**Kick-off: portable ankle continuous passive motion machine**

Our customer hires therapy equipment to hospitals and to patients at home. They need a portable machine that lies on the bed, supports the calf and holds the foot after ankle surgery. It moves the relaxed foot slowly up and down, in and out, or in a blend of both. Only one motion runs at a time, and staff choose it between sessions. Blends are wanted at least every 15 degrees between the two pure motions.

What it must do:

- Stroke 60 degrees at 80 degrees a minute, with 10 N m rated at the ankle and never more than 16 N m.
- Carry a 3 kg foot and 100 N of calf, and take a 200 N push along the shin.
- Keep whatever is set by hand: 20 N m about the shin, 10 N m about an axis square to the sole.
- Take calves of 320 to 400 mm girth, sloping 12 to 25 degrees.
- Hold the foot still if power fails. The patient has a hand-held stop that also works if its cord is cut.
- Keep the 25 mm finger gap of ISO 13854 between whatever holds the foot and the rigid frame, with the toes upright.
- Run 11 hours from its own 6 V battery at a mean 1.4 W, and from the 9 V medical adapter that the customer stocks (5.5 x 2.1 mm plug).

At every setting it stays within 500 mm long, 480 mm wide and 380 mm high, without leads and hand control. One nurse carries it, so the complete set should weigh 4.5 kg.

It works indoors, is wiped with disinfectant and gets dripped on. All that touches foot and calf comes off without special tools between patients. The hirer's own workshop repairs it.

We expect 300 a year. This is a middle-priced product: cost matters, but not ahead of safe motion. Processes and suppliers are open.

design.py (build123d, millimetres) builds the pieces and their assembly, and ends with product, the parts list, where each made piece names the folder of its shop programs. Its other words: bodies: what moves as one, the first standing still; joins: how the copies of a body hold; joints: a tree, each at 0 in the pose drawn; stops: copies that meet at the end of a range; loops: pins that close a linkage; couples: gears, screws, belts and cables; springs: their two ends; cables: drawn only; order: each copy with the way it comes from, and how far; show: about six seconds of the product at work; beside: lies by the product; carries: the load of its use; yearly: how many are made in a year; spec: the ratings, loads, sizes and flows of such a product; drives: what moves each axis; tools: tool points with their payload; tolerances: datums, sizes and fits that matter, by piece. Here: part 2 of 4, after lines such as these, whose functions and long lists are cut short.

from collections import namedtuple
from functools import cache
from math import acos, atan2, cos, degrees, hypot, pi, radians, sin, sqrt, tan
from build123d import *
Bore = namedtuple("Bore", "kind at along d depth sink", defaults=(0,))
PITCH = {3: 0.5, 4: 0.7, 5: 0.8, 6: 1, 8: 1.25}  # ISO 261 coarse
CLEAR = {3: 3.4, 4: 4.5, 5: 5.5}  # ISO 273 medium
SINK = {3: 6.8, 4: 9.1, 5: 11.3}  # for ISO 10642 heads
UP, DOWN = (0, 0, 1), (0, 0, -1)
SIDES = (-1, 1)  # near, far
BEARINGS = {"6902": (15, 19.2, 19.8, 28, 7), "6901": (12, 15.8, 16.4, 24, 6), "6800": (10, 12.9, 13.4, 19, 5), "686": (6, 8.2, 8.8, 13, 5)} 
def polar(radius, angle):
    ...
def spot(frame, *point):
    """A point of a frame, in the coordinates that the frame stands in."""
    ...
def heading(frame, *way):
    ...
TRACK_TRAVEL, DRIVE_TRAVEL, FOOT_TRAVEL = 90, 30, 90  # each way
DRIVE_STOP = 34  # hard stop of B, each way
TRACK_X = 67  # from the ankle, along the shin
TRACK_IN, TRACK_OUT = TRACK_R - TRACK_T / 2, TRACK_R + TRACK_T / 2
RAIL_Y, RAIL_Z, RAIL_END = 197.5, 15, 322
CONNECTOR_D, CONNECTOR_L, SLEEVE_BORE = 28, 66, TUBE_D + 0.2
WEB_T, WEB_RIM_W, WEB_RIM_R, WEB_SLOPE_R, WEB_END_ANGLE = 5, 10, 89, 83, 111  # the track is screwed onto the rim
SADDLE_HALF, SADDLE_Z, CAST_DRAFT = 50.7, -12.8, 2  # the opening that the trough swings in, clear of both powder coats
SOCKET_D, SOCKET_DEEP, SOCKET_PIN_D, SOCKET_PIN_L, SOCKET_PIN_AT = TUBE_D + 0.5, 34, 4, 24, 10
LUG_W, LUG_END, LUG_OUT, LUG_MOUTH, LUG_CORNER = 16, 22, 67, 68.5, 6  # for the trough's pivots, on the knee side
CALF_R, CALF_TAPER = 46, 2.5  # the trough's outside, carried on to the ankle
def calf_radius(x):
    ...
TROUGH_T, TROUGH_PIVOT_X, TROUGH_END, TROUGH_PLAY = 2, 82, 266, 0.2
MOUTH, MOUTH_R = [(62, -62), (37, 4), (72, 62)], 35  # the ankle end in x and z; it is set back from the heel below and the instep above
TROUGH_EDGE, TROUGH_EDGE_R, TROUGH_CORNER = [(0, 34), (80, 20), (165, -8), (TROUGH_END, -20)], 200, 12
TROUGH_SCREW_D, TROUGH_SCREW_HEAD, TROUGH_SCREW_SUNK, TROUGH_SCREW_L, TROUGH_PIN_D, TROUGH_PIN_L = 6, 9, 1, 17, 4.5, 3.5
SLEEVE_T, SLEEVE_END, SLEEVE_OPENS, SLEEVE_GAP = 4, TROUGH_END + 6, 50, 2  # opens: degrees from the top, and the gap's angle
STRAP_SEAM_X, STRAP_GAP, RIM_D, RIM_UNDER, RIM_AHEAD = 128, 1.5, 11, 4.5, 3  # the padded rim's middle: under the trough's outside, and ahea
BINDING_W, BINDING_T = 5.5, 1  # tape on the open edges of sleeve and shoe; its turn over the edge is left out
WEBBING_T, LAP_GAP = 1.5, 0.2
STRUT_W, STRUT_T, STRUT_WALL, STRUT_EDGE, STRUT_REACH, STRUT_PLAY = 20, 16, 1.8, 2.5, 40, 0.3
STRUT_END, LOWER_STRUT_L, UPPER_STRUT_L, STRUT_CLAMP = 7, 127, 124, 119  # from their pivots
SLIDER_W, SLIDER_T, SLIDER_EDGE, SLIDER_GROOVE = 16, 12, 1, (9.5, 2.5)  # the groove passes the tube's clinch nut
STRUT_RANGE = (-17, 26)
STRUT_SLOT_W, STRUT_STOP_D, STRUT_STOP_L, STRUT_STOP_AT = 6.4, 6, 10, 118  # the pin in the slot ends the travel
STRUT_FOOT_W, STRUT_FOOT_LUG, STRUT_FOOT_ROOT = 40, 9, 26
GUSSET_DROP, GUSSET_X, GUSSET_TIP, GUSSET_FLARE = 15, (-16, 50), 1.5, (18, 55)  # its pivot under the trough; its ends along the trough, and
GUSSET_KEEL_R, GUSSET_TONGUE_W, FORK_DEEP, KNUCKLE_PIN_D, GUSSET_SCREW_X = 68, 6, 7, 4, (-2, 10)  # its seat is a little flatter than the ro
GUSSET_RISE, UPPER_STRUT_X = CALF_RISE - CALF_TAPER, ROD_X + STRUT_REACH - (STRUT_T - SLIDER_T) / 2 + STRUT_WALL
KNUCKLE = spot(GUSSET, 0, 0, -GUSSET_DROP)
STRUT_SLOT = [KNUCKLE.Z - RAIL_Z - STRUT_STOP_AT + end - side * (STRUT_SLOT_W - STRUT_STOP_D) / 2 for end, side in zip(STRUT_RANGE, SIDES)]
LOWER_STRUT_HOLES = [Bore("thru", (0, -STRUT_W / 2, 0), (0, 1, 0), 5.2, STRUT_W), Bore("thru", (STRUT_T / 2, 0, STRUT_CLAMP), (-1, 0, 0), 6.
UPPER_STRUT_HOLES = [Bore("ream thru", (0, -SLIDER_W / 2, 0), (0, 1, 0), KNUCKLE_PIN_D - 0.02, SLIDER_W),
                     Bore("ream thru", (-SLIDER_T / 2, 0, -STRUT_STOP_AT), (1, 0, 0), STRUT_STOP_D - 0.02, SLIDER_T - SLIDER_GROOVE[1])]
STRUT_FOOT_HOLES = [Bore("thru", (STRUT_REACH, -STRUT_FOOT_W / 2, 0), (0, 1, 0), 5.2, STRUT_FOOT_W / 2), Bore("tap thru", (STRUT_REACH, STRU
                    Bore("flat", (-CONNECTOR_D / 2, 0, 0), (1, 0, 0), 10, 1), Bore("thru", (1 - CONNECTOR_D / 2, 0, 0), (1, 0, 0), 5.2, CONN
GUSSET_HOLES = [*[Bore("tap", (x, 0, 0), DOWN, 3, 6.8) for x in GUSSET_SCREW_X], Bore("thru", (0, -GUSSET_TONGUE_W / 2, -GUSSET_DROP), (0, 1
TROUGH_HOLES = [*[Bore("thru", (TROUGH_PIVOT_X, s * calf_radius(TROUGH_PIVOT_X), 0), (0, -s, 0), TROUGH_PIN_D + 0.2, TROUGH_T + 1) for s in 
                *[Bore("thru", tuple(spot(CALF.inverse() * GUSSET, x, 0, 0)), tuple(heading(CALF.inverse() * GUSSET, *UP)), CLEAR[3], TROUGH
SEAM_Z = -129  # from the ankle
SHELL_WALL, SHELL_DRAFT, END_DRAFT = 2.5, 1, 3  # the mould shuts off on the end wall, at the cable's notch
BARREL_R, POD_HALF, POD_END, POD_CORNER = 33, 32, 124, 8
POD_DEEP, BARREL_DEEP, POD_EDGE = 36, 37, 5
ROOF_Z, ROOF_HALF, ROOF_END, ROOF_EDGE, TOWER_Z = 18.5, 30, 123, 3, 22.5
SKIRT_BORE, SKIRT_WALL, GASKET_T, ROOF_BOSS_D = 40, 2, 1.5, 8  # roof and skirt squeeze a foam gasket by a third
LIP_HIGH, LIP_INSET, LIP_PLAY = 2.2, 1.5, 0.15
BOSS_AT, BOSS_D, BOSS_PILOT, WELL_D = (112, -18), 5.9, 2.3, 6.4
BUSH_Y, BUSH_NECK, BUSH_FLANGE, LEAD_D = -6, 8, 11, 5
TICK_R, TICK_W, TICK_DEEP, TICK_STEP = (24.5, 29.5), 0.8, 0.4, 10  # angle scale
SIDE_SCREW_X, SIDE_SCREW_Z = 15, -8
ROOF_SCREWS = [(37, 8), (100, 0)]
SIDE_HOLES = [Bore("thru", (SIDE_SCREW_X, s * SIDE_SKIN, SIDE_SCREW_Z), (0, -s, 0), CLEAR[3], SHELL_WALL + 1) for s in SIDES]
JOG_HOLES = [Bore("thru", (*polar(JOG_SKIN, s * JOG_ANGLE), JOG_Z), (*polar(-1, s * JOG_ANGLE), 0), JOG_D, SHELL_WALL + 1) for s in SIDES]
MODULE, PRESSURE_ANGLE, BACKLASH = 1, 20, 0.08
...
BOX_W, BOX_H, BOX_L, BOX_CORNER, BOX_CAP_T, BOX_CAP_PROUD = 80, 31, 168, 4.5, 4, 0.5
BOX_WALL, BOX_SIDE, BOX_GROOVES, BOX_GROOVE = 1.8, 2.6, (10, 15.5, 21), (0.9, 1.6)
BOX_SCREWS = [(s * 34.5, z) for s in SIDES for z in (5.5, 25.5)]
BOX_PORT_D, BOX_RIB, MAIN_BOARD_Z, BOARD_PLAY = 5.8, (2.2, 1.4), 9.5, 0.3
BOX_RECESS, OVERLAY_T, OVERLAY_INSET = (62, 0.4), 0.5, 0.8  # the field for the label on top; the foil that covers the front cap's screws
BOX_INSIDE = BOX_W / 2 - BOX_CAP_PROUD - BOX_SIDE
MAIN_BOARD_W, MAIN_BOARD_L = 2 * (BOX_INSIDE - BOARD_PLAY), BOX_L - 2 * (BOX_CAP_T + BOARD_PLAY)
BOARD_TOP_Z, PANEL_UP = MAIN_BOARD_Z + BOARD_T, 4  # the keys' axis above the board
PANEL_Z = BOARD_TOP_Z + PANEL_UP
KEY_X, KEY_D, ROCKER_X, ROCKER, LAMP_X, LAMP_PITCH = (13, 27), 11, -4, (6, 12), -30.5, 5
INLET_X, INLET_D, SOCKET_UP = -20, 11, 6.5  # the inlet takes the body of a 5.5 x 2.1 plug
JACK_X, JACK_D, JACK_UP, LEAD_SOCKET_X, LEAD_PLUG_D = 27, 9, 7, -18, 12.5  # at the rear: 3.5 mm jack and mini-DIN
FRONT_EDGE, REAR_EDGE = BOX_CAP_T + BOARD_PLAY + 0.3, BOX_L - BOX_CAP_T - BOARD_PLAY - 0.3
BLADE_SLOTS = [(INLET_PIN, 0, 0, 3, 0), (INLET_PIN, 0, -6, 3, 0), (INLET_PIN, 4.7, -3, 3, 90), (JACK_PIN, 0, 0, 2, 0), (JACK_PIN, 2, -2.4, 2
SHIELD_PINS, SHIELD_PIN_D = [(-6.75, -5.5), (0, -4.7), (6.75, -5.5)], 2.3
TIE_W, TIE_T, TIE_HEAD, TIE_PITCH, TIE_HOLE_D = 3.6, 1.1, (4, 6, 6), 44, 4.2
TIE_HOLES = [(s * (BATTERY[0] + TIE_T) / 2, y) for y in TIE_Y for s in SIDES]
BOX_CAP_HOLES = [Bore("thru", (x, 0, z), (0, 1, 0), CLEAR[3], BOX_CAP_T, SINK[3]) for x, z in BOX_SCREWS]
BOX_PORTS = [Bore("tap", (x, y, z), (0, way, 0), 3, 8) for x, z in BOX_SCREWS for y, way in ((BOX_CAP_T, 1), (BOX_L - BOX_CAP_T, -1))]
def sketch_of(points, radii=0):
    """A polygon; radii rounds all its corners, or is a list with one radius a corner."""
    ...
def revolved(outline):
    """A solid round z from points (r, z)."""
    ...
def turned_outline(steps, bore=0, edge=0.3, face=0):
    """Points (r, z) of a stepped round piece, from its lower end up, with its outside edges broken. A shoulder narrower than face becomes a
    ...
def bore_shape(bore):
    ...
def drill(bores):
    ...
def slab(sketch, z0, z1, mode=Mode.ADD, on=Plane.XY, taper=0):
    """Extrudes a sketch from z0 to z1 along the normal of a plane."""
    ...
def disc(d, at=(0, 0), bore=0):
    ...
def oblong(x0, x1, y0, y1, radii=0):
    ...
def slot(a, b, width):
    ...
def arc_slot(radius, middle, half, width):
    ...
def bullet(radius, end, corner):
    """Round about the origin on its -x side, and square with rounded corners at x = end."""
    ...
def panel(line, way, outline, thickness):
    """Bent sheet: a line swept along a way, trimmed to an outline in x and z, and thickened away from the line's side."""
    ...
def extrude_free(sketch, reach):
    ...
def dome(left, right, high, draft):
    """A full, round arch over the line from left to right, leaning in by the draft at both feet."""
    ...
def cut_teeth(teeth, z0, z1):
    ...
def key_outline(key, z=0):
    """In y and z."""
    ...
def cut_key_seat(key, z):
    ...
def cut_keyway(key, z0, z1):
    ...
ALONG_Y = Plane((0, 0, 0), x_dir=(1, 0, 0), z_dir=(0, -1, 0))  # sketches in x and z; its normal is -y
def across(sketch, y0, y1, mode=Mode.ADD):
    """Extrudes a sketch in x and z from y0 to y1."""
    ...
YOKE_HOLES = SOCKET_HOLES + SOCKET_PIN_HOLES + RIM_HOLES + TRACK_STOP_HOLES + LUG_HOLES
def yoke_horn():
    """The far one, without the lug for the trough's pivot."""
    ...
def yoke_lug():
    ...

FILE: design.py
def yoke_form(seat, draft):
    """Web, rim and horns, before the saddle is opened. seat: the rim's outer radius."""
    side = [(0, -seat), (WEB_RIM_W / 2, WEB_RIM_W / 2 * tan(radians(draft)) - seat), (WEB_RIM_W / 2, -WEB_RIM_R), (WEB_T / 2, -WEB_SLOPE_R), (WEB_T / 2, -SADDLE_HALF / 2)]
    section = sketch_of([*side, *[(-x, z) for x, z in side[:0:-1]]], [0, 0, 5, 8, 0, 0, 8, 5, 0])
    with BuildPart() as part:
        revolve(Rot(-WEB_END_ANGLE, 0, 0) * (Plane.XZ * section), Axis.X, 2 * WEB_END_ANGLE)
        for feature in (yoke_horn(), yoke_lug()):
            add([feature, feature.mirror(Plane.XZ)])
    return part.part


def saddle(half):
    return slot((0, SADDLE_Z), (0, TRACK_OUT), 2 * half)


def make_yoke(drilled=True):
    with BuildPart() as part:
        add(yoke_form(TRACK_IN, 0))
        slab(saddle(SADDLE_HALF), -2 * LUG_END, 2 * LUG_END, Mode.SUBTRACT, Plane.YZ)
        if drilled:
            drill(YOKE_HOLES)
    return part.part


def round_calf(under, thickness, outline, start=0, turn=360):
    """Sheet on the calf's cone, this far under the trough's outside: trimmed to an outline in x and z, and rolled from an angle off the top."""
    line = Edge.make_line(*[(x, 0, calf_radius(x) - under / cos(radians(CALF_TAPER))) for x in (0, 2 * TROUGH_END)])
    cone = Face.revolve(line.rotate(Axis.X, -start), turn, -Axis.X)
    with BuildPart() as part:
        add(Solid.thicken((cone & extrude_free(Plane.XZ * outline, 100)).face(), thickness))
    return part.part


def behind_mouth(end, ahead=0):
    return sketch_of([*[(x - ahead, z) for x, z in MOUTH], (end, MOUTH[-1][1]), (end, MOUTH[0][1])], [0, MOUTH_R + ahead, 0, 0, 0]).face()


def over_trough(start, end):
    """What lies above the trough's edges, between two places along the calf."""
    (x0, _), *_, (x1, _) = TROUGH_EDGE
    above = sketch_of([*[(x, z + TROUGH_PLAY) for x, z in TROUGH_EDGE], (x1, 100), (x0, 100)], [0, TROUGH_EDGE_R, TROUGH_EDGE_R, 0, 0, 0]).face()
    return above & behind_mouth(end) & oblong(start, end, -100, 100).face()


def make_trough(drilled=True):
    (x0, _), *_, (x1, _) = TROUGH_EDGE
    side = sketch_of([*TROUGH_EDGE, (x1, -100), (x0, -100)], [0, TROUGH_EDGE_R, TROUGH_EDGE_R, TROUGH_CORNER, 0, 0]).face() & behind_mouth(SLEEVE_END)
    with BuildPart() as part:
        add(round_calf(0, TROUGH_T, side))
        if drilled:
            drill(TROUGH_HOLES)
    return part.part


SLEEVE_TURN = (SLEEVE_OPENS + SLEEVE_GAP / 2, 360 - SLEEVE_GAP)


def make_sleeve():
    return round_calf(TROUGH_T, SLEEVE_T, behind_mouth(SLEEVE_END), *SLEEVE_TURN)


def make_knee_binding():
    return round_calf(TROUGH_T - BINDING_T, BINDING_T, oblong(SLEEVE_END - BINDING_W, SLEEVE_END, -100, 100), *SLEEVE_TURN)


def make_ankle_strap():
    """Like the calf strap, it lies flush between the trough's edges."""
    return round_calf(0, TROUGH_T, over_trough(0, STRAP_SEAM_X - STRAP_GAP / 2), 180)


def make_calf_strap():
    return round_calf(0, TROUGH_T, over_trough(STRAP_SEAM_X + STRAP_GAP / 2, TROUGH_END), 180)


def rim_line():
    """The middle of the padded rim, round the mouth from one edge of the sleeve to the other."""
    front, (start, turn), points = behind_mouth(TROUGH_END, RIM_AHEAD), SLEEVE_TURN, []
    for angle in (start + turn * k / 24 for k in range(25)):
        ray = Edge.make_line(*[(x, polar(calf_radius(x) - RIM_UNDER, angle)[0]) for x in (0, TROUGH_PIVOT_X)])
        x = (front & ray).bounding_box().min.X
        points.append((x, *polar(calf_radius(x) - RIM_UNDER, angle)[::-1]))
    return Edge.make_spline(points)


def make_padded_rim():
    """A foam roll, cut off at the back, where sleeve, trough and strap end against it."""
    line = rim_line()
    with BuildPart() as part:
        sweep(Plane(line @ 0, z_dir=line % 0) * disc(RIM_D), line)
        across(behind_mouth(TROUGH_END), -100, 100, Mode.SUBTRACT)
    return part.part


def make_strut_foot(drilled=True):
    big, tilt = CONNECTOR_D / 2, degrees(acos((CONNECTOR_D / 2 - STRUT_FOOT_LUG) / STRUT_REACH))
    lug = lambda angle: (STRUT_REACH + polar(STRUT_FOOT_LUG, angle)[0], polar(STRUT_FOOT_LUG, angle)[1])
    with BuildPart() as part:
        with BuildSketch(ALONG_Y):
            with BuildLine():
                ThreePointArc(polar(big, tilt), (-big, 0), polar(big, -tilt))
                Line(polar(big, -tilt), lug(-tilt))
                ThreePointArc(lug(-tilt), lug(0), lug(tilt))
                Line(lug(tilt), polar(big, tilt))
            make_face()
            Circle(SLEEVE_BORE / 2, mode=Mode.SUBTRACT)
        extrude(amount=STRUT_FOOT_W / 2, both=True)
        half = (STRUT_W + STRUT_PLAY) / 2
        slab(oblong(STRUT_FOOT_ROOT, 2 * STRUT_REACH, -half, half, [5.5, 0, 0, 5.5]), -big, big, Mode.SUBTRACT)
        if drilled:
            drill(STRUT_FOOT_HOLES)
    return part.part


def make_lower_strut():
    with BuildPart() as part:
        with BuildSketch():
            RectangleRounded(STRUT_T, STRUT_W, STRUT_EDGE)
            offset(amount=-STRUT_WALL, mode=Mode.SUBTRACT)
        extrude(amount=LOWER_STRUT_L)
        extrude(part.faces().sort_by(Axis.Z)[0], STRUT_END)
        slab(slot((0, STRUT_SLOT[0]), (0, STRUT_SLOT[1]), STRUT_SLOT_W), -STRUT_T, 0, Mode.SUBTRACT, Plane.YZ)
        drill(LOWER_STRUT_HOLES)
    return part.part


def make_upper_strut(drilled=True):
    (wide, deep), half, fork = SLIDER_GROOVE, SLIDER_T / 2, (GUSSET_TONGUE_W + STRUT_PLAY) / 2
    nut_top = RAIL_Z + STRUT_CLAMP - STRUT_RANGE[0] - KNUCKLE.Z
    with BuildPart() as part:
        slab(oblong(-half, half, -SLIDER_W / 2, SLIDER_W / 2, SLIDER_EDGE), -UPPER_STRUT_L, half)
        across(slot((0, -2 * UPPER_STRUT_L), (0, 0), SLIDER_T), -SLIDER_W, SLIDER_W, Mode.INTERSECT)
        slab(oblong(-fork, fork, -FORK_DEEP, SLIDER_T, 1.6), -half, half, Mode.SUBTRACT, Plane.YZ)
        slab(slot((0, -2 * UPPER_STRUT_L), (0, nut_top + 1), wide), half - deep, half, Mode.SUBTRACT, Plane.YZ)
        if drilled:
            drill(UPPER_STRUT_HOLES)
    return part.part


def make_strut_gusset(drilled=True):
    """It flares from the strut's width into the trough; its tongue lies in the strut's fork, and its cheeks wrap the fork's round end."""
    knuckle, half, r = Pos(0, -GUSSET_DROP) * Rot(0, 0, -GUSSET_RISE), SLIDER_W / 2, SLIDER_T / 2
    shoulders, chins = ([spot(knuckle, side * x, z) for side in SIDES] for x, z in ((r + 1.3, 1.8), polar(r, -28)))
    with BuildPart() as part:
        with BuildSketch(ALONG_Y):
            with BuildLine():
                for side, shoulder, chin, end, flare in zip(SIDES, shoulders, chins, GUSSET_X, GUSSET_FLARE):
                    Line(chin, shoulder)
                    RadiusArc(shoulder, (end, -GUSSET_TIP), side * flare)
                Polyline((GUSSET_X[0], -GUSSET_TIP), (GUSSET_X[0], 1), (GUSSET_X[1], 1), (GUSSET_X[1], -GUSSET_TIP))
                ThreePointArc(chins[0], spot(knuckle, 0, -r), chins[1])
            make_face()
        extrude(amount=half, both=True)
        for side in SIDES:
            for room in (disc(SLIDER_T + 2 * STRUT_PLAY), oblong(-SLIDER_T, SLIDER_T, -SLIDER_T, 1.8)):
                across(knuckle * room, side * GUSSET_TONGUE_W / 2, side * half, Mode.SUBTRACT)
        slab(disc(2 * GUSSET_KEEL_R, (0, GUSSET_KEEL_R)), *GUSSET_X, Mode.SUBTRACT, Plane.YZ)
        if drilled:
            drill(GUSSET_HOLES)
    return part.part


# ======================================== Carriage and latch

def cut_track_groove():
    """Each half of the carriage opens toward -x, and takes one edge of the track."""
    centre, floor = (0, -CARRIAGE_Z), 2 * (TRACK_OUT + CARRIAGE_PLAY)
    slab(disc(floor, centre, 2 * (TRACK_IN - CARRIAGE_PLAY)), 0, CARRIAGE_GROOVE, Mode.SUBTRACT, Plane.YZ)
    slab(disc(floor, centre), 0, CARRIAGE_LIP, Mode.SUBTRACT, Plane.YZ)


def make_carriage_cap(drilled=True):
    with BuildPart() as part:
        slab(oblong(0, CARRIAGE_L, -CARRIAGE_HALF, CARRIAGE_HALF, [0, CARRIAGE_CORNER, CARRIAGE_CORNER, 0]), 0, CARRIAGE_H)
        fillet(part.edges().group_by(Axis.Z)[-1].filter_by(lambda edge: edge.center().X > 1), CARRIAGE_ROUND)
        cut_track_groove()
        for side in SIDES:
            slab(slot(*[(x, side * CARRIAGE_SCREW_Y) for x in (CARRIAGE_SCREW_X, 2 * CARRIAGE_L)], CARRIAGE_SEAT_D), CARRIAGE_SEAT_Z, CARRIAGE_H, Mode.SUBTRACT)
        if drilled:
            drill(CARRIAGE_SCREW_HOLES)
    return part.part


def make_carriage(drilled=True):
    with BuildPart() as part:
        slab(oblong(-CARRIAGE_HALF, CARRIAGE_HALF, 0, CARRIAGE_H, [0, 0, CARRIAGE_ROUND, CARRIAGE_ROUND]), 0, CARRIAGE_L, on=Plane.YZ)
        slab(oblong(-CHEEK_HALF, CHEEK_HALF, CARRIAGE_H, CHEEK_H, [0, 0, 3, 3]), 0, CARRIAGE_L, on=Plane.YZ)
        slab(oblong(-CHEEK_HALF, CHEEK_HALF, *SPRING_BLOCK_Z, [4, 4, 2, 2]), CARRIAGE_L, SPRING_BLOCK_END, on=Plane.YZ)
        cut_track_groove()
        slab(slot((0, LATCH_FLOOR + LATCH_SLOT / 2), (0, 2 * CHEEK_H), LATCH_SLOT), 0, LATCH_STOP_X, Mode.SUBTRACT, Plane.YZ)
        slab(oblong(0, SPRING_BLOCK_END, -LATCH_SLOT / 2, LATCH_SLOT / 2), SPRING_BLOCK_Z[1], CHEEK_H, Mode.SUBTRACT)
        if drilled:
            drill([SPRING_POCKET, LATCH_PIN_HOLE, *CARRIAGE_SEATS, *CARRIAGE_SCREW_HOLES])
    return part.part


def make_carriage_sleeve():
    with BuildPart() as part:
        add(revolved(turned_outline(CARRIAGE_SLEEVE, SPACER_BORE)))
    return part.part


def make_latch_blade(drilled=True):
    """At rest its tail lies on the carriage; swung out, the back of its tooth meets the slot's end."""
    (x, z), end = LATCH_PIVOT, SIDE_LEVER_X[1]
    outline = [(x - LATCH_HUB_R, LATCH_TOOTH_Z), (LATCH_BACK, LATCH_TOOTH_Z), (LATCH_BACK, SPRING_BLOCK_Z[1]), (end, SPRING_BLOCK_Z[1]), (end, LATCH_TAIL_TOP), (CARRIAGE_L, LATCH_TAIL_TOP),
               (LATCH_BACK, z + LATCH_HUB_R), (x - LATCH_HUB_R, z + LATCH_HUB_R)]
    with BuildPart() as part:
        across(sketch_of(outline, [1, 0, 1, 3, 3, 10, 6, LATCH_HUB_R]), -LATCH_T / 2, LATCH_T / 2)
        if drilled:
            drill(LATCH_HOLES)
    return part.part


def make_latch_lever(drilled=True):
    """It reaches round the track's knee edge, and forward beside the pod."""
    (nose, end), (low, high), r = SIDE_LEVER_X, SIDE_LEVER_Z, SIDE_LEVER_EDGE + 1
    with BuildPart() as part:
        across(oblong(nose, end, low, high, r), *SIDE_LEVER_Y)
        fillet(part.edges().group_by(Axis.Y)[0], SIDE_LEVER_EDGE)
        across(oblong(UPRIGHT_X, end, low, high, [r, r, r, 0]), SIDE_LEVER_Y[1], UPRIGHT_Y[0])
        across(oblong(UPRIGHT_X, end, low, UPRIGHT_TOP, r), *UPRIGHT_Y)
        across(oblong(UPRIGHT_X, end, SPRING_BLOCK_Z[1] + 0.5, UPRIGHT_TOP, [2, 2, r, r]), UPRIGHT_Y[1], -LATCH_T / 2)
        if drilled:
            drill(SIDE_LEVER_HOLES)
    return part.part


def make_latch_spring():
    with BuildPart() as part:
        slab(disc(SPRING_D, bore=SPRING_D - 2 * SPRING_WIRE), 0, SPRING_L)
    return part.part


# ======================================== Pod shells

def pod_plan(inset):
    with BuildSketch() as sketch:
        Circle(BARREL_R - inset)
        add(oblong(0, POD_END - inset, inset - POD_HALF, POD_HALF - inset, [0, POD_CORNER - inset, POD_CORNER - inset, 0]))
    return sketch.sketch


def pod_barrel(inset, height, edge):
    with BuildPart() as part:
        slab(disc(2 * (BARREL_R - inset)), 0, height, taper=SHELL_DRAFT)
        fillet(part.edges().sort_by(Axis.Z)[-1 if height > 0 else 0], edge)
    return part.part


def pod_body(inset, height, half, end, edge):
    """The long part of a shell, from the seam to a face of this half width and end."""
    with BuildPart() as part:
        loft([Plane.XY.offset(z) * oblong(0, x - inset, inset - y, y - inset, [0, POD_CORNER - inset, POD_CORNER - inset, 0]) for z, x, y in ((0, POD_END, POD_HALF), (height, end, half))], ruled=True)
        fillet(part.edges().group_by(Axis.Z)[-1 if height > 0 else 0].filter_by(lambda e: e.center().X > 1), edge)
    return part.part


def lower_form(inset):
    side_lean, end_lean = ((POD_DEEP - inset) * tan(radians(draft)) for draft in (SHELL_DRAFT, END_DRAFT))
    with BuildPart() as part:
        add(pod_barrel(inset, inset - BARREL_DEEP, POD_EDGE - inset))
        add(pod_body(inset, inset - POD_DEEP, POD_HALF - side_lean, POD_END - end_lean, POD_EDGE - inset))
    return part.part


def upper_form(inset):
    share = 1 - inset / ROOF_Z
    with BuildPart() as part:
        add(pod_barrel(inset, TOWER_Z - inset, ROOF_EDGE - inset * 0.8))
        add(pod_body(inset, ROOF_Z - inset, POD_HALF + (ROOF_HALF - POD_HALF) * share, POD_END + (ROOF_END - POD_END) * share, ROOF_EDGE - inset * 0.8))
    return part.part


def screw_well():
    with BuildPart() as part:
        slab(disc(WELL_D + 2 * POD_DEEP * tan(radians(0.5)), BOSS_AT), -POD_DEEP, -SHELL_WALL, taper=0.5)
        slab(disc(3.2, BOSS_AT), -SHELL_WALL, 0)
    return part.part


def cut_bush_seat():
    slab(disc(BUSH_NECK, (BUSH_Y, 0)), POD_END - 2 * SHELL_WALL, POD_END + 1, Mode.SUBTRACT, Plane.YZ)


def make_lower_shell(drilled=True):
    with BuildPart() as part:
        add(lower_form(0))
        add(lower_form(SHELL_WALL), mode=Mode.SUBTRACT)
        slab(pod_plan(LIP_INSET - LIP_PLAY), -LIP_HIGH - 0.3, 0, Mode.SUBTRACT)
        slab(disc(WELL_D + 4.4, BOSS_AT), 1 - POD_DEEP, 0, taper=0.6)
        add(screw_well(), mode=Mode.SUBTRACT)
        cut_bush_seat()
        if drilled:
            drill(SIDE_HOLES + JOG_HOLES)
    return part.part


def carriage_window(play):
    return oblong(TRACK_X - CARRIAGE_L - play, TRACK_X + CARRIAGE_L + play, -CARRIAGE_HALF - play, CARRIAGE_HALF + play, [CARRIAGE_CORNER + play, play, play, CARRIAGE_CORNER + play])


def roof_openings():
    """Flange hole, carriage window, screw holes and the ticks of the angle scale, each opening out toward the top."""
    with BuildPart() as part:
        slab(disc(FLANGE_D + 1.4), TOWER_Z, TOWER_Z - SHELL_WALL, taper=3)
        slab(carriage_window(0.6), ROOF_Z, ROOF_Z - SHELL_WALL, taper=3)
        add([Plane((*p, ROOF_Z), z_dir=DOWN) * bore_shape(Bore("thru", None, None, CLEAR[3], SEAM_Z + ROOF_Z - CARRIAGE_Z, SINK[3])) for p in ROOF_SCREWS])
        with BuildSketch(Plane.XY.offset(TOWER_Z)):
            with PolarLocations(sum(TICK_R) / 2, 2 * DRIVE_TRAVEL // TICK_STEP + 1, -DRIVE_TRAVEL, 2 * DRIVE_TRAVEL, endpoint=True):
                Rectangle(TICK_R[1] - TICK_R[0], TICK_W)
        extrude(amount=-TICK_DEEP)
    return part.part

def make_upper_shell():
    with BuildPart() as part:
        add(upper_form(0))
        add(upper_form(SHELL_WALL), mode=Mode.SUBTRACT)
        slab(pod_plan(LIP_INSET).cut(pod_plan(SHELL_WALL), oblong(POD_END - 5, POD_END, BUSH_Y - BUSH_FLANGE / 2 - 0.5, BUSH_Y + BUSH_FLANGE / 2 + 0.5)), -LIP_HIGH, 0)
        slab(disc(BOSS_D + 0.4, BOSS_AT), ROOF_Z - 1, 0, taper=0.7)
        slab(disc(BOSS_PILOT + 0.1, BOSS_AT), 0, ROOF_Z - SHELL_WALL, Mode.SUBTRACT, taper=0.5)
        for point in ROOF_SCREWS:
            slab(disc(ROOF_BOSS_D, point), CARRIAGE_Z - SEAM_Z, ROOF_Z - 1)
        slab(disc(SKIRT_BORE + 2 * SKIRT_WALL, bore=SKIRT_BORE), TOWER_Z - SHELL_WALL, ROOF_Z - SHELL_WALL, taper=SHELL_DRAFT)
        add(roof_openings(), mode=Mode.SUBTRACT)
        cut_bush_seat()
    return part.part


def make_roof_gasket():
    """Closed-cell and self-adhesive: what runs in at the flange or the carriage stays on top of the plate."""
    with BuildPart() as part:
        with BuildSketch():
            add(bullet(PLATE_HALF, PLATE_END, 6))
            Circle(FLANGE_D / 2, mode=Mode.SUBTRACT)
            add(carriage_window(0.2), mode=Mode.SUBTRACT)
            add([disc(ROOF_BOSS_D + 0.4, point) for point in ROOF_SCREWS], mode=Mode.SUBTRACT)
        extrude(amount=GASKET_T)
    return part.part


# ======================================== Drive

def make_top_plate():
    with BuildPart() as part:
        slab(bullet(PLATE_HALF, PLATE_END, 6), 0, PLATE_T)
        slab(arc_slot(STOP_PIN_R, 180, DRIVE_STOP, STOP_GROOVE_W), 0, STOP_GROOVE_DEEP, Mode.SUBTRACT)
        drill(PLATE_TOP_HOLES + PLATE_UNDER_HOLES)
    return part.part


def make_gear_housing():
    with BuildPart() as part:
        with BuildSketch() as plan:
            add(oblong(*HOUSING_X, -HOUSING_HALF, HOUSING_HALF))
            Circle(HOUSING_NOSE_R)
            fillet(plan.vertices().filter_by(lambda v: abs(v.X - HOUSING_X[0]) < 0.01 and abs(v.Y) < HOUSING_NOSE_R), 6.5)
        extrude(amount=-HOUSING_DEEP)
        slab(bullet(HOUSING_HALF, HOUSING_X[1], 0), -HOUSING_CUP_DEEP, 0)
        for side in SIDES:
            slab(sketch_of([(HOUSING_X[0], side * HOUSING_HALF), (HOUSING_X[0], side * EAR_HALF), (SIDE_SCREW_X + EAR_W / 2, side * EAR_HALF), (SIDE_SCREW_X + EAR_W / 2 + EAR_RAMP, side * HOUSING_HALF)]), *EAR_Z)
            slab(sketch_of([(HOUSING_X[0], side * HOUSING_HALF), (HOUSING_X[0], side * EAR_HALF), (HOUSING_X[0] - EAR_RAMP, side * HOUSING_HALF)]), -HOUSING_CUP_DEEP, EAR_Z[1])
        for point in BOARD_SCREWS:
            slab(disc(BOARD_PAD_D, point), -HOUSING_DEEP - BOARD_PAD_H, -HOUSING_DEEP)
        slab(disc(2 * GEAR_ROOM_R), -GEAR_ROOM_DEEP, 0, Mode.SUBTRACT)
        slab(disc(2 * WHEEL_ROOM_R, PINION_AT), LOWER_BEARING_Z, 0, Mode.SUBTRACT)
        slab(disc(2 * WELL_R), LOWER_BEARING_Z, 0, Mode.SUBTRACT)
        drill(HOUSING_END_HOLES + HOUSING_TOP_HOLES + HOUSING_UNDER_HOLES + HOUSING_SIDE_HOLES)
    return part.part


def make_motor_plate():
    half = MOTOR_PLATE_W / 2
    with BuildPart() as part:
        slab(oblong(-half, half, -half, half, 3), 0, MOTOR_PLATE_T)
        slab(disc(SPIGOT_D), -SPIGOT_L, 0)
        chamfer(part.edges().sort_by(Axis.Z)[0], 0.3)
        drill(MOTOR_PLATE_HOLES)
    return part.part


OUTPUT_OUTLINE = turned_outline(OUTPUT_SHAFT, face=0.4)
MAGNET_POCKET = Bore("flat", (0, 0, SENSOR_SHAFT_Z), UP, MAGNET_D + 0.1, MAGNET_T)


def make_output_shaft():
    with BuildPart() as part:
        add(revolved(OUTPUT_OUTLINE))
        cut_key_seat(GEAR_KEY, GEAR_KEY_Z)
        drill([MAGNET_POCKET, *FLANGE_HOLES])
    return part.part


def make_output_gear():
    with BuildPart() as part:
        add(revolved(turned_outline(GEAR_BLANK, GEAR_BORE)))
        cut_teeth(GEAR_TEETH, *GEAR_Z)
        cut_keyway(GEAR_KEY, GEAR_HUB_END, 0)
        drill([GEAR_PIN_HOLE, Bore("thru", (0, 0, 0), DOWN, GEAR_BORE, 1, GEAR_BORE + 1)])
    return part.part


def make_pinion_shaft():
    with BuildPart() as part:
        add(revolved(turned_outline(PINION_SHAFT)))
        cut_teeth(PINION_TEETH, *PINION_Z)
        cut_key_seat(WHEEL_KEY, WORM_Z)
    return part.part


def wheel_gap(z):
    """The gap that a hob of the worm's own form generates in the wheel, at this height; u runs from the hob's axis toward the wheel's."""
    hob, wheel, slope, rise = WORM_PITCH_D / 2, WHEEL_PITCH_D / 2, tan(radians(PRESSURE_ANGLE)), WORM_LEAD / (2 * pi)
    tip, shallowest = sqrt((hob + 1.25 * MODULE) ** 2 - z ** 2), hob - 1.5 * MODULE
    thread = lambda side, u: side * (WORM_LEAD / 4 + BACKLASH / 2 + (hob - hypot(u, z)) * slope) + rise * atan2(z, u)
    touches = lambda side, u: (u - hob) / (side * slope * u / hypot(u, z) + rise * z / hypot(u, z) ** 2)
    rolled = lambda side, u, y: Vector(hob + wheel - u, y).rotate(Axis.Z, degrees((thread(side, u) - y) / wheel))
    with BuildSketch() as sketch:
        with BuildLine():
            flanks = [Spline(*[rolled(side, u, touches(side, u)) for u in (shallowest + (tip - 0.2 - shallowest) * k / 5 for k in range(6))]) for side in SIDES]
            Polyline(flanks[0] @ 1, *[rolled(side, tip, 0) for side in SIDES], flanks[1] @ 1)
            Line(flanks[0] @ 0, flanks[1] @ 0)
        make_face()
    return Pos(0, 0, z) * sketch.sketch


def make_worm_wheel():
    """A gear maker's stock wheel, finish bored and keyed. Its throat wraps round the worm, so that they meet along a line."""
    with BuildPart() as gap:
        loft([wheel_gap((WHEEL_W + 0.2) * k / 6) for k in range(-3, 4)])
    with BuildPart() as part:
        slab(disc(WHEEL_PITCH_D + 3 * MODULE), -WHEEL_W / 2, WHEEL_W / 2)
        Torus((WHEEL_PITCH_D + WORM_PITCH_D) / 2, WORM_PITCH_D / 2 - MODULE, mode=Mode.SUBTRACT)
        with PolarLocations(0, WHEEL_TEETH, 180 / WHEEL_TEETH):
            add(gap.part, mode=Mode.SUBTRACT)
        drill([Bore("thru", (0, 0, WHEEL_W / 2), DOWN, WHEEL_BORE, WHEEL_W + 1, WHEEL_BORE + 1)])
        cut_keyway(WHEEL_KEY, -WHEEL_W, WHEEL_W)
    return part.part


def worm_outline():
    """The thread runs out on a chamfer at both ends."""
    tip, (start, end) = WORM_PITCH_D / 2 + MODULE, WORM_THREAD_Z
    crest = [(tip - WORM_CHAMFER, start), (tip, start + WORM_CHAMFER), (tip, end - WORM_CHAMFER), (tip - WORM_CHAMFER, end)]
    points = turned_outline(WORM_BLANK)
    first, *_, last = (k for k, (r, _) in enumerate(points) if r == tip)
    return [*points[:first - 1], *crest, *points[last + 2:]]


def make_worm():
    root, outside, (long, wide, corner), (_, end) = WORM_ROOT_D / 2, WORM_PITCH_D / 2 + MODULE + 0.3, WORM_SOCKET, WORM_BLANK[-1]
    mouth = WORM_GAP / 2 + (outside - root) * tan(radians(PRESSURE_ANGLE))
    groove = Plane.XZ * sketch_of([(root, -WORM_GAP / 2), (outside, -mouth), (outside, mouth), (root, WORM_GAP / 2)])
    with BuildPart() as turn:
        sweep(groove, Edge.make_helix(WORM_LEAD, WORM_LEAD, root), is_frenet=True)
    with BuildPart() as part:
        add(revolved(worm_outline()))
        for k in range(-4, 3):
            add(Pos(0, 0, k * WORM_LEAD) * turn.part, mode=Mode.SUBTRACT)
        slab(disc(20, bore=CLIP_GROOVE_D), *CLIP_GROOVE, Mode.SUBTRACT)
        slab(oblong(-long / 2, long / 2, -wide / 2, wide / 2, corner), end - WORM_SOCKET_DEEP, end, Mode.SUBTRACT)
    return part.part


def make_pod_board():
    tip, shoulder, end = POD_BOARD_X
    side = [(tip, POD_TONGUE_HALF), (shoulder, POD_TONGUE_HALF), (shoulder, POD_BOARD_HALF), (end, POD_BOARD_HALF)]
    with BuildPart() as part:
        slab(sketch_of([*[(x, -y) for x, y in side], *side[::-1]], [7, 2, 3, 3, 3, 3, 2, 7]), 0, BOARD_T)
        drill([Bore("thru", (*p, 0), UP, 3.2, BOARD_T) for p in BOARD_SCREWS])
    return part.part


# ======================================== Arm and footplate

def leaf_eye_plane(reach):
    """On the leaf's outer face at axis C; its x points to the toes."""
    return Plane((-reach, 0, -LEAF_Z), x_dir=(0, 0, 1), z_dir=(1, 0, 0))


def make_leaf(lift, reach, radius):
    with BuildPart() as part:
        across(sketch_of([(0, lift), (0, lift + LEAF_T), (LEAF_T - reach, lift + LEAF_T), (LEAF_T - reach, -LEAF_Z), (-reach, -LEAF_Z), (-reach, lift)], [0, 0, radius, 0, 0, radius + LEAF_T]), -LEAF_W / 2, LEAF_W / 2)
        slab(disc(LEAF_W), lift, lift + LEAF_T)
        slab(disc(LEAF_W), 0, LEAF_T, on=leaf_eye_plane(reach))
        slab(disc(LEAF_EYE_D), 0, LEAF_T, Mode.SUBTRACT, leaf_eye_plane(reach))
        drill([Bore("thru", (0, 0, lift), UP, PILOT_D + 0.3, LEAF_T), *[Bore("thru", (*p, lift), UP, CLEAR[4], LEAF_T) for p in FLANGE_SCREWS]])
    return part.part


def make_outer_leaf():
    with BuildPart() as part:
        add(make_leaf(0, LEAF_REACH, OUTER_LEAF_R))
        slab(sketch_of([(LEAF_W / 2 - 2, -6), (POINTER_R, 0), (LEAF_W / 2 - 2, 6)], [0, 1, 0]), 0, LEAF_T)
    return part.part


def make_inner_leaf():
    with BuildPart() as part:
        add(make_leaf(LEAF_T, INNER_LEAF_REACH, INNER_LEAF_R))
        slab(arc_slot(HUB_PIN_R, 0, FOOT_TRAVEL, HUB_PIN_D + 0.5), 0, LEAF_T, Mode.SUBTRACT, leaf_eye_plane(INNER_LEAF_REACH))
    return part.part


def make_ring(d, bore, thickness):
    with BuildPart() as part:
        slab(disc(d, bore=bore), 0, thickness)
    return part.part


def make_slip_disc():
    return make_ring(LEAF_W, LEAF_EYE_D, SLIP_T)


def make_friction_ring():
    return make_ring(LEAF_W, FRICTION_BORE, FRICTION_T)


def make_pivot_hub():
    with BuildPart() as part:
        add(revolved(turned_outline(HUB_BLANK)))
        drill([HUB_THREAD, *HUB_HOLES])
    return part.part


def make_footplate(drilled=True):
    (heel, toe), outside = FOOTPLATE_X, TAB_Y + FOOTPLATE_T
    with BuildPart() as part:
        slab(oblong(-outside, outside, -FOOTPLATE_T, 50, [TAB_BEND_R + FOOTPLATE_T] * 2 + [0, 0]), heel, toe, on=Plane.YZ)
        slab(oblong(-TAB_Y, TAB_Y, 0, 50, [TAB_BEND_R] * 2 + [0, 0]), heel, toe, Mode.SUBTRACT, Plane.YZ)
        with BuildSketch(ALONG_Y):
            add([oblong(x - w / 2, x + w / 2, -FOOTPLATE_T, h, [0, 0, 6, 6]) for x, w, h in TABS])
        extrude(amount=outside, both=True, mode=Mode.INTERSECT)
        slab(slot((heel + FOOTPLATE_HALF, 0), (toe - FOOTPLATE_HALF, 0), 2 * FOOTPLATE_HALF), -FOOTPLATE_T, 0)
        with BuildSketch():
            Circle(LEAF_EYE_D / 2)
            for x in KEYHOLES:
                add([slot((x, 0), (x + KEYHOLE_SLIDE, 0), KEYHOLE_SLOT), disc(KEYHOLE_ENTRY, (x + KEYHOLE_SLIDE, 0))])
        extrude(amount=-FOOTPLATE_T, mode=Mode.SUBTRACT)
        if drilled:
            drill(FOOTPLATE_HOLES)
    return part.part


def lever_form(inset):
    """The round head and its handle, or the room inside them."""
    rows = [(x - inset * (x / LEVER_ROWS[-1][0]) ** 8, half - inset, high - inset) for x, half, high in LEVER_ROWS]
    with BuildPart() as handle:
        loft([Plane.YZ.offset(x) * Face(Wire([dome(-half, half, high, 2 * SHELL_DRAFT), Edge.make_line((-half, 0), (half, 0))])) for x, half, high in rows])
    with BuildPart() as part:
        slab(disc(2 * (LEVER_R - inset)), 0, LEVER_H - inset, taper=SHELL_DRAFT)
        fillet(part.edges().sort_by(Axis.Z)[-1], LEVER_EDGE - inset)
        add(handle.part)
    return part.part


def lever_openings():
    """The hexagon for the stud's head, and the seat for the cap."""
    with BuildPart() as part:
        slab(hexagon(STUD_FLATS + 2 * STUD_GLUE), 0, LEVER_H, taper=-0.5)
        slab(disc(LEVER_CAP_D + 0.4), LEVER_H - LEVER_CAP_T, LEVER_H)
    return part.part


def make_clamp_lever():
    with BuildPart() as part:
        add(lever_form(0))
        add(lever_form(LEVER_WALL), mode=Mode.SUBTRACT)
        slab(disc(LEVER_BOSS_D), 0, LEVER_H - 1, taper=-SHELL_DRAFT)
        rib = oblong(0, LEVER_R - LEVER_WALL + 0.5, -LEVER_RIB / 2, LEVER_RIB / 2)
        for k in range(LEVER_RIBS):
            slab(Rot(0, 0, 180 + 360 * k / LEVER_RIBS) * rib, 0, LEVER_H - LEVER_WALL + 0.2, taper=-0.5)
        add(lever_openings(), mode=Mode.SUBTRACT)
    return part.part


def make_clamp_stud():
    with BuildPart() as part:
        add(revolved(turned_outline(CLAMP_STUD)))
        slab(hexagon(STUD_FLATS), CLAMP_STUD[0][1], LEVER_H, Mode.INTERSECT)
    return part.part


def make_lever_cap():
    return make_ring(LEVER_CAP_D, 0, LEVER_CAP_T)


def hexagon(across_flats):
    with BuildSketch() as sketch:
        RegularPolygon(across_flats / 2, 6, major_radius=False)
    return sketch.sketch


# ======================================== Shoe

def side_view(frame, x, z):
    point = spot(frame, x, 0, z)
    return point.X, point.Z


def insole_line(lift):
    """Two points of a line along the insole, heel first."""
    return [side_view(INSOLE, x, lift) for x in (-120, 200)]


def above_insole(points, lift, radii=0):
    heel, toe = insole_line(lift)
    return sketch_of(points, radii).face() & sketch_of([heel, toe, (toe[0], 200), (heel[0], 200)]).face()


def instep_line(start):
    """Where the section across the instep is drawn: y across, and up from the vamp's top."""
    return Plane(INSTEP * Pos(start, 0, 0) * Plane.YZ.location)


def make_flap(side, top):
    """One of the two flaps that overlap on the instep, and open to let the foot in from above."""
    with BuildLine(instep_line(VAMP_BACK)) as section:
        FilletPolyline((side * UPPER_HALF, -130), (side * UPPER_HALF, top), (side * (VAMP_R - UPPER_HALF), top), radius=VAMP_R + top)
    with BuildPart() as part:
        add(panel(section.line, heading(INSTEP, 150, 0, 0), above_insole([(-50, -20), (VAMP_FRONT, -20), (VAMP_FRONT, 150), (-50, 150)], 0), side * UPPER_T))
    return part.part


def make_near_flap():
    return make_flap(*NEAR_FLAP)


def make_far_flap():
    return make_flap(*FAR_FLAP)


def make_flap_binding(side, top, end):
    """Along the flap's front edge, from the sole up to this place across the instep."""
    with BuildLine(instep_line(VAMP_BACK)) as section:
        FilletPolyline((side * UPPER_HALF, -130), (side * UPPER_HALF, top), (end, top), radius=VAMP_R + top)
    front = [(VAMP_FRONT - BINDING_W, -20), (VAMP_FRONT, -20), (VAMP_FRONT, 150), (VAMP_FRONT - BINDING_W, 150)]
    with BuildPart() as part:
        add(panel(section.line, heading(INSTEP, 150, 0, 0), above_insole(front, 0), -side * BINDING_T))
    return part.part


def make_near_flap_binding():
    return make_flap_binding(*NEAR_FLAP, UPPER_HALF - VAMP_R + 0.5)


def make_far_flap_binding():
    return make_flap_binding(*FAR_FLAP, UPPER_HALF - VAMP_R)


HEEL_TOP, HEEL_TOP_R = [side_view(INSTEP, VAMP_BACK, -VAMP_R - 2), *COLLAR, side_view(HEEL, -9, HEEL_HIGH), side_view(HEEL, -60, HEEL_HIGH)], [0, 25, 15, 8, 0]


def round_heel(outline, thickness):
    """Cloth round the heel, trimmed to an outline in x and z."""
    with BuildLine(Plane(HEEL * Pos(0, 0, -40))) as section:
        Line((120, UPPER_HALF), (0, UPPER_HALF))
        ThreePointArc((0, UPPER_HALF), (-UPPER_HALF, 0), (0, -UPPER_HALF))
        Line((0, -UPPER_HALF), (120, -UPPER_HALF))
    with BuildPart() as part:
        add(panel(section.line, heading(HEEL, 0, 0, 130), outline, thickness))
    return part.part


@cache
def make_heel_counter():
    return round_heel(above_insole([side_view(INSTEP, VAMP_BACK, -130), *HEEL_TOP, (-100, -10)], 0, [0, *HEEL_TOP_R, 0]), UPPER_T)


def make_collar_binding():
    down = heading(INSTEP, 0, 0, -1.5 * BINDING_W)
    return round_heel(sketch_of([*HEEL_TOP, *[(x + down.X, z + down.Z) for x, z in HEEL_TOP[::-1]]], HEEL_TOP_R + HEEL_TOP_R[::-1]), -BINDING_T)


def webbing(line, at):
    """A strap along a middle line across the instep, down to just above the sole's floor."""
    with BuildSketch() as section:
        trace(line, line_width=WEBBING_T)
    with BuildPart() as part:
        slab(section.sketch, 0, STRAP_W, on=instep_line(at - STRAP_W / 2))
        split(bisect_by=Plane.XY.offset(WEBBING_END_Z))
        drill(RIVET_HOLES)
    return part.part


STRAP_Y, FOLD_Y, TAIL_Z, TAIL_R = UPPER_HALF + WEBBING_T / 2, UPPER_HALF + 3.5 * WEBBING_T, 1.5 * WEBBING_T + LAP_GAP, VAMP_R + 2


def make_shoe_strap(at):
    """From the far side over the instep, round the loop's upper bar, and back onto itself."""
    with BuildLine() as middle:
        FilletPolyline((-STRAP_Y, -130), (-STRAP_Y, WEBBING_T / 2), (STRAP_Y, WEBBING_T / 2), (STRAP_Y, -LOOP_DROP), radius=VAMP_R + WEBBING_T / 2)
        TangentArc((STRAP_Y, -LOOP_DROP), (FOLD_Y, -LOOP_DROP), tangent=(0, -1))
        FilletPolyline((FOLD_Y, -LOOP_DROP), (FOLD_Y, TAIL_Z), (STRAP_TAIL, TAIL_Z), radius=TAIL_R)
    return webbing(middle.line, at)


EYE_R = 1.5 * WEBBING_T
EYE_SLANT = (2 * WEBBING_T - PLY_GAP - 2 * EYE_R * (1 - cos(radians(EYE_ANGLE)))) / sin(radians(EYE_ANGLE))


def make_shoe_tab(at):
    """From the sole on the near side, round the loop's lower bar, and back down into the sole: the rivets hold both plies, so the eye cannot open."""
    top = -LOOP_DROP - LOOP_PITCH
    with BuildLine() as middle:
        rise = Line((STRAP_Y, -130), (STRAP_Y, top))
        eye = JernArc(rise @ 1, rise % 1, EYE_R, -180 - EYE_ANGLE)
        slant = Line(eye @ 1, eye @ 1 + (eye % 1) * EYE_SLANT)
        neck = JernArc(slant @ 1, slant % 1, EYE_R, EYE_ANGLE)
        Line(neck @ 1, ((neck @ 1).X, -130))
    return webbing(middle.line, at)


def make_strap_patch():
    """The second ply of a strap's far end, as it lies on the toe strap."""
    top = (WEBBING_END_Z - spot(INSTEP, TOE_STRAP_AT, 0, 0).Z) / cos(radians(INSTEP_FALL)) + PATCH_L
    with BuildLine() as middle:
        Line((-STRAP_Y - WEBBING_T, -130), (-STRAP_Y - WEBBING_T, top))
    return webbing(middle.line, TOE_STRAP_AT)


def make_toe_strap():
    return make_shoe_strap(TOE_STRAP_AT)


def make_instep_strap():
    return make_shoe_strap(INSTEP_STRAP_AT)


def make_toe_tab():
    return make_shoe_tab(TOE_STRAP_AT)


def make_instep_tab():
    return make_shoe_tab(INSTEP_STRAP_AT)


LOOP_X, LOOP_Y, LOOP_GAP = LOOP_SPAN / 2, LOOP_PITCH / 2 - WEBBING_T + LOOP_WIRE / 2, 0.6
LOOP_CORNERS = [(LOOP_GAP / 2, -LOOP_Y), (LOOP_X, -LOOP_Y), (LOOP_X, LOOP_Y), (-LOOP_X, LOOP_Y), (-LOOP_X, -LOOP_Y), (-LOOP_GAP / 2, -LOOP_Y)]


def make_strap_loop():
    with BuildPart() as part:
        with BuildLine() as centre:
            FilletPolyline(*LOOP_CORNERS, radius=LOOP_R)
        sweep(Plane.YZ.offset(LOOP_GAP / 2) * disc(LOOP_WIRE, (-LOOP_Y, 0)), centre.line)
    return part.part


def sole_plan(inset):
    corners = [*[(x, -half, r) for x, half, r in SOLE_SIDE], *SOLE_SIDE[::-1]]
    with BuildSketch() as sketch:
        add(sketch_of([corner[:2] for corner in corners], [r for *_, r in corners]))
        if inset:
            offset(amount=-inset)
    return sketch.sketch


def sole_form(inset):
    with BuildPart() as part:
        slab(sole_plan(inset), SOLE_TOP, inset, taper=SHELL_DRAFT)
        fillet(part.edges().group_by(Axis.Z)[0], SOLE_EDGE - inset)
    return part.part


def insert_holes():
    """Tapered, for M4 heat-set inserts."""
    with BuildPart() as part:
        for x in KEYHOLES:
            slab(disc(5, (x, 0)), 0, SOLE_TOP, taper=0.6)
        split(bisect_by=Plane(INSOLE).offset(-INSOLE_T - FOOTBED_T), keep=Keep.BOTTOM)
    return part.part


def sole_pockets():
    """The cells between the ribs and the insert bosses."""
    (heel, *_), *_, (toe, *_) = SOLE_SIDE
    half = SOLE_RIB / 2 - (SOLE_TOP - SOLE_WALL) * tan(radians(SHELL_DRAFT))
    with BuildSketch() as cells:
        add(sole_plan(SOLE_WALL))
        add([oblong(x - half, x + half, -60, 60) for x in SOLE_RIB_X], mode=Mode.SUBTRACT)
        add([oblong(heel, toe, y - half, y + half) for y in SOLE_RIB_Y], mode=Mode.SUBTRACT)
        add([disc(INSERT_BOSS_D, (x, 0)) for x in KEYHOLES], mode=Mode.SUBTRACT)
    with BuildPart() as part:
        for cell in cells.faces():
            slab(Face(cell.outer_wire().offset_2d(-SOLE_CELL_R).offset_2d(SOLE_CELL_R)), SOLE_TOP, SOLE_WALL, taper=SHELL_DRAFT)
        fillet(part.edges().group_by(Axis.Z)[0], SOLE_EDGE - SOLE_WALL)
    return part.part


def make_sole(drilled=True):
    with BuildPart() as part:
        add(sole_form(0))
        add(sole_pockets(), mode=Mode.SUBTRACT)
        add(sole_form(SOLE_WALL).split(Plane(INSOLE).offset(-INSOLE_T - FOOTBED_T)), mode=Mode.SUBTRACT)
        split(bisect_by=Plane(INSOLE), keep=Keep.BOTTOM)
        add(insert_holes(), mode=Mode.SUBTRACT)
        if drilled:
            drill(RIVET_HOLES)
    return part.part


def footbed_plan():
    long, deep = FOOTBED_NOTCH
    with BuildSketch() as sketch:
        add(sole_plan(FOOTBED_INSET))
        Rectangle(400, 2 * (UPPER_HALF - LAP_GAP), mode=Mode.INTERSECT)
        with Locations([(x, side * UPPER_HALF) for x in RIVET_X for side in SIDES]):
            RectangleRounded(long, 2 * deep, 2, mode=Mode.SUBTRACT)
    return sketch.sketch


def make_footbed():
    """Closes the sole's cells; solvent-bonded to its ribs."""
    with BuildPart() as part:
        slab(footbed_plan(), 0, FOOTBED_T)
    return part.part


def make_insole():
    with BuildPart() as part:
        slab(footbed_plan(), 0, INSOLE_T)
    return part.part


def make_shoe_post():
    (wide, deep), head = SHOE_POST_SLOT, SHOE_POST[0][1]
    with BuildPart() as part:
        add(revolved(turned_outline(SHOE_POST)))
        slab(oblong(-6, 6, -wide / 2, wide / 2), head, head + deep, Mode.SUBTRACT)
    return part.part

# ======================================== Controller

def case_section():
    half, floor, roof = BOX_W / 2 - BOX_CAP_PROUD, BOX_CAP_PROUD, BOX_H - BOX_CAP_PROUD
    with BuildSketch() as sketch:
        add(oblong(-half, half, floor, roof, BOX_CORNER - BOX_CAP_PROUD))
        add(oblong(-BOX_INSIDE, BOX_INSIDE, floor + BOX_WALL, roof - BOX_WALL, 2), mode=Mode.SUBTRACT)
        for x, z in BOX_SCREWS:
            with Locations((x, z)):
                with Locations((0.5 * (1 if x > 0 else -1), 0.6 * (1 if z > BOX_H / 2 else -1))):
                    RectangleRounded(BOX_PORT_D + 1, BOX_PORT_D + 1.2, 2.5)
                Circle((3 - PITCH[3]) / 2, mode=Mode.SUBTRACT)
        with Locations([(s * BOX_INSIDE, z) for s in SIDES for z in (MAIN_BOARD_Z - BOX_RIB[1] / 2, MAIN_BOARD_Z + BOARD_T + 0.3 + BOX_RIB[1] / 2)]):
            Rectangle(2 * BOX_RIB[0], BOX_RIB[1])
        with Locations([(s * half, z) for s in SIDES for z in BOX_GROOVES]):
            Rectangle(2 * BOX_GROOVE[0], BOX_GROOVE[1], mode=Mode.SUBTRACT)
        with Locations((0, roof)):
            Rectangle(BOX_RECESS[0], 2 * BOX_RECESS[1], mode=Mode.SUBTRACT)
    return sketch.sketch


def make_controller_case():
    with BuildPart() as part:
        across(case_section(), BOX_CAP_T, BOX_L - BOX_CAP_T)
        drill(BOX_PORTS)
    return part.part


def make_end_cap(openings, drilled):
    with BuildPart() as part:
        across(oblong(-BOX_W / 2, BOX_W / 2, 0, BOX_H, BOX_CORNER), 0, BOX_CAP_T)
        for opening in openings:
            across(opening, 0, BOX_CAP_T, Mode.SUBTRACT)
        if drilled:
            drill(BOX_CAP_HOLES)
    return part.part


LAMP_Z = (PANEL_Z - 1.5, PANEL_Z - 1.5 + LAMP_PITCH)


def front_openings():
    rocker = oblong(ROCKER_X - ROCKER[0] / 2 - 0.3, ROCKER_X + ROCKER[0] / 2 + 0.3, PANEL_Z - ROCKER[1] / 2 - 0.3, PANEL_Z + ROCKER[1] / 2 + 0.3)
    lamps = slot((LAMP_X, LAMP_Z[0]), (LAMP_X, LAMP_Z[1]), 3.6)
    return [*[disc(KEY_D + 0.6, (x, PANEL_Z)) for x in KEY_X], rocker, disc(INLET_D, (INLET_X, BOARD_TOP_Z + SOCKET_UP)), lamps]


def make_front_cap(drilled=True):
    return make_end_cap(front_openings(), drilled)


def make_front_overlay():
    with BuildPart() as part:
        across(oblong(OVERLAY_INSET - BOX_W / 2, BOX_W / 2 - OVERLAY_INSET, OVERLAY_INSET, BOX_H - OVERLAY_INSET, BOX_CORNER - OVERLAY_INSET), -OVERLAY_T, 0)
        for opening in front_openings():
            across(opening, -OVERLAY_T, 0, Mode.SUBTRACT)
    return part.part


def make_rear_cap(drilled=True):
    return make_end_cap([disc(JACK_D + 0.6, (-JACK_X, BOARD_TOP_Z + JACK_UP)), disc(LEAD_PLUG_D + 0.6, (-LEAD_SOCKET_X, BOARD_TOP_Z + SOCKET_UP))], drilled)


def make_main_board(drilled=True):
    with BuildPart() as part:
        slab(oblong(-MAIN_BOARD_W / 2, MAIN_BOARD_W / 2, (BOX_L - MAIN_BOARD_L) / 2, (BOX_L + MAIN_BOARD_L) / 2), 0, BOARD_T)
        drill([Bore("thru", (*p, 0), UP, TIE_HOLE_D, BOARD_T) for p in TIE_HOLES])
        if drilled:
            with BuildSketch():
                for pin, x, y, length, turn in BLADE_SLOTS:
                    with Locations((pin[0] + x, pin[1] + y)):
                        SlotOverall(length, 1, turn)
                add([disc(SHIELD_PIN_D, (LEAD_SOCKET_X + x, REAR_EDGE + y)) for x, y in SHIELD_PINS])
            extrude(amount=BOARD_T, mode=Mode.SUBTRACT)
    return part.part


# ======================================== Bought parts, drawn simply to their sizes

SCREW_HEADS = {"ISO4762": {3: (5.5, 3, 2.5), 4: (7, 4, 3), 5: (8.5, 5, 4)},  # diameter, height, key
               "ISO7380": {3: (5.7, 1.65, 2), 4: (7.6, 2.2, 2.5), 5: (9.5, 2.75, 3)},
               "ISO10642": {3: (6.72, 1.86, 2), 4: (8.96, 2.48, 2.5), 5: (11.2, 3.1, 3)}}


@cache
def make_screw(standard, d, length):
    across_head, high, key = SCREW_HEADS[standard][d]
    r, head = d / 2, across_head / 2
    top = {"ISO4762": [(r, 0), (head, 0), (head, high), (0, high)],
           "ISO7380": [(r, 0), (head, 0), (head, 0.2 * high), (0.75 * head, 0.7 * high), (0.4 * head + 0.3, high), (0, high)],
           "ISO10642": [(r, -high), (head, 0), (0, 0)]}[standard]
    with BuildPart() as part:
        add(revolved([(0, -length), (0.8 * r, -length), (r, 0.2 * r - length), *top]))
        slab(hexagon(key), top[-1][1] - 0.6 * high, top[-1][1], Mode.SUBTRACT)
    return part.part


def make_stack(*steps, bore=0):
    """Round steps (diameter, from z), closed by (0, z)."""
    return revolved(turned_outline(steps, bore))


def make_dowel(d, length):
    return make_stack((d, 0), (0, length))


def make_spring_pin():
    """Its slot closes as it is driven in"""
    return make_stack((SOCKET_PIN_D, 0), (0, SOCKET_PIN_L), bore=SOCKET_PIN_D - 1.6)


def make_bearing_inner(name):
    bore, shoulder, _, _, width = BEARINGS[name]
    return make_ring(shoulder, bore, width)


def make_bearing_outer(name):
    _, _, shoulder, outside, width = BEARINGS[name]
    return make_stack((outside, 0), (0, width), bore=shoulder)


def make_key(key):
    with BuildPart() as part:
        slab(key_outline(key), key.seat, key.seat + key.w, on=Plane.YZ)
    return part.part


def make_worm_circlip():
    with BuildPart() as part:
        with BuildSketch():
            add([disc(14.2, (-0.35, 0)), oblong(5, 8.6, -3.4, 3.4, 1.5)])
            add([disc(CLIP_GROOVE_D), oblong(0, 10, -0.6, 0.6), *[disc(1.7, (7.2, side * 2)) for side in SIDES]], mode=Mode.SUBTRACT)
        extrude(amount=CLIP_T)
    return part.part


def make_flange_seal():
    """Stretched onto the shaft: its body bears on the flange, and its lip runs on the plate."""
    r, high = SEAL_NECK_D / 2, FLANGE_Z[0] - PLATE_T
    return revolved([(r - SEAL_GRIP, high), (r - SEAL_GRIP, 1.3), (r + 3.4, 0), (r + 4, 0), (r + 4, 0.6), (r + 1.6, 1.8), (r + 4, 2), (r + 2.6, high)])


def make_rivet(d, grip):
    with BuildPart() as part:
        slab(disc(d), -grip, 0)
        with BuildSketch(Plane.XZ):
            for z, way in ((0, 1), (-grip, -1)):
                with BuildLine():
                    Polyline((0, z + way * 0.6 * d), (0, z), (0.875 * d, z))
                    TangentArc((0, z + way * 0.6 * d), (0.875 * d, z), tangent=(1, 0))
                make_face()
        revolve(axis=Axis.Z)
    return part.part


def make_trough_pivot_screw():
    r, head, pin, tip = TROUGH_SCREW_D / 2, TROUGH_SCREW_HEAD / 2, TROUGH_PIN_D / 2, -TROUGH_SCREW_L - TROUGH_PIN_L
    with BuildPart() as part:
        add(revolved([(0, tip), (pin - 0.3, tip), (pin, tip + 0.3), (pin, -TROUGH_SCREW_L), (r, -TROUGH_SCREW_L), (r, r - head), (head, 0), (0, 0)]))
        slab(hexagon(3), -2.5, 0, Mode.SUBTRACT)
    return part.part


def make_clinch_nut():
    return revolved([(2.5, -0.9), (3.2, -0.9), (3.2, 0), (4.35, 0), (4.35, 2), (2.5, 2)])


def make_rubber_foot(d, high):
    return revolved([(0, -high), (0.42 * d, -high), (d / 2, -high / 2), (d / 2, 0), (0, 0)])


def make_knob(d, high, thread, stud=0):
    """A fluted thumb knob with a stud of this length, or with a tapped hole."""
    with BuildPart() as part:
        slab(disc(0.62 * d), 0, 0.3 * high)
        slab(disc(d), 0.3 * high, high)
        fillet(part.edges().sort_by(Axis.Z)[-1], 0.18 * d)
        with BuildSketch(Plane.XY.offset(0.3 * high)), PolarLocations(0.56 * d, 10):
            Circle(0.1 * d)
        extrude(amount=high, mode=Mode.SUBTRACT)
        slab(disc(thread), 0, -stud if stud else 0.8 * high, Mode.ADD if stud else Mode.SUBTRACT)
    return part.part


MOTOR_SHAFT_Z = (WORM_BLANK[-1][1] - WORM_SOCKET_DEEP + 0.3 - (HOUSING_X[1] - WORM_X) - MOTOR_PLATE_T, -2.6)  # its two flats
MOTOR_TAGS = [(s * 7, 0, MOTOR_L + 2.5) for s in SIDES]
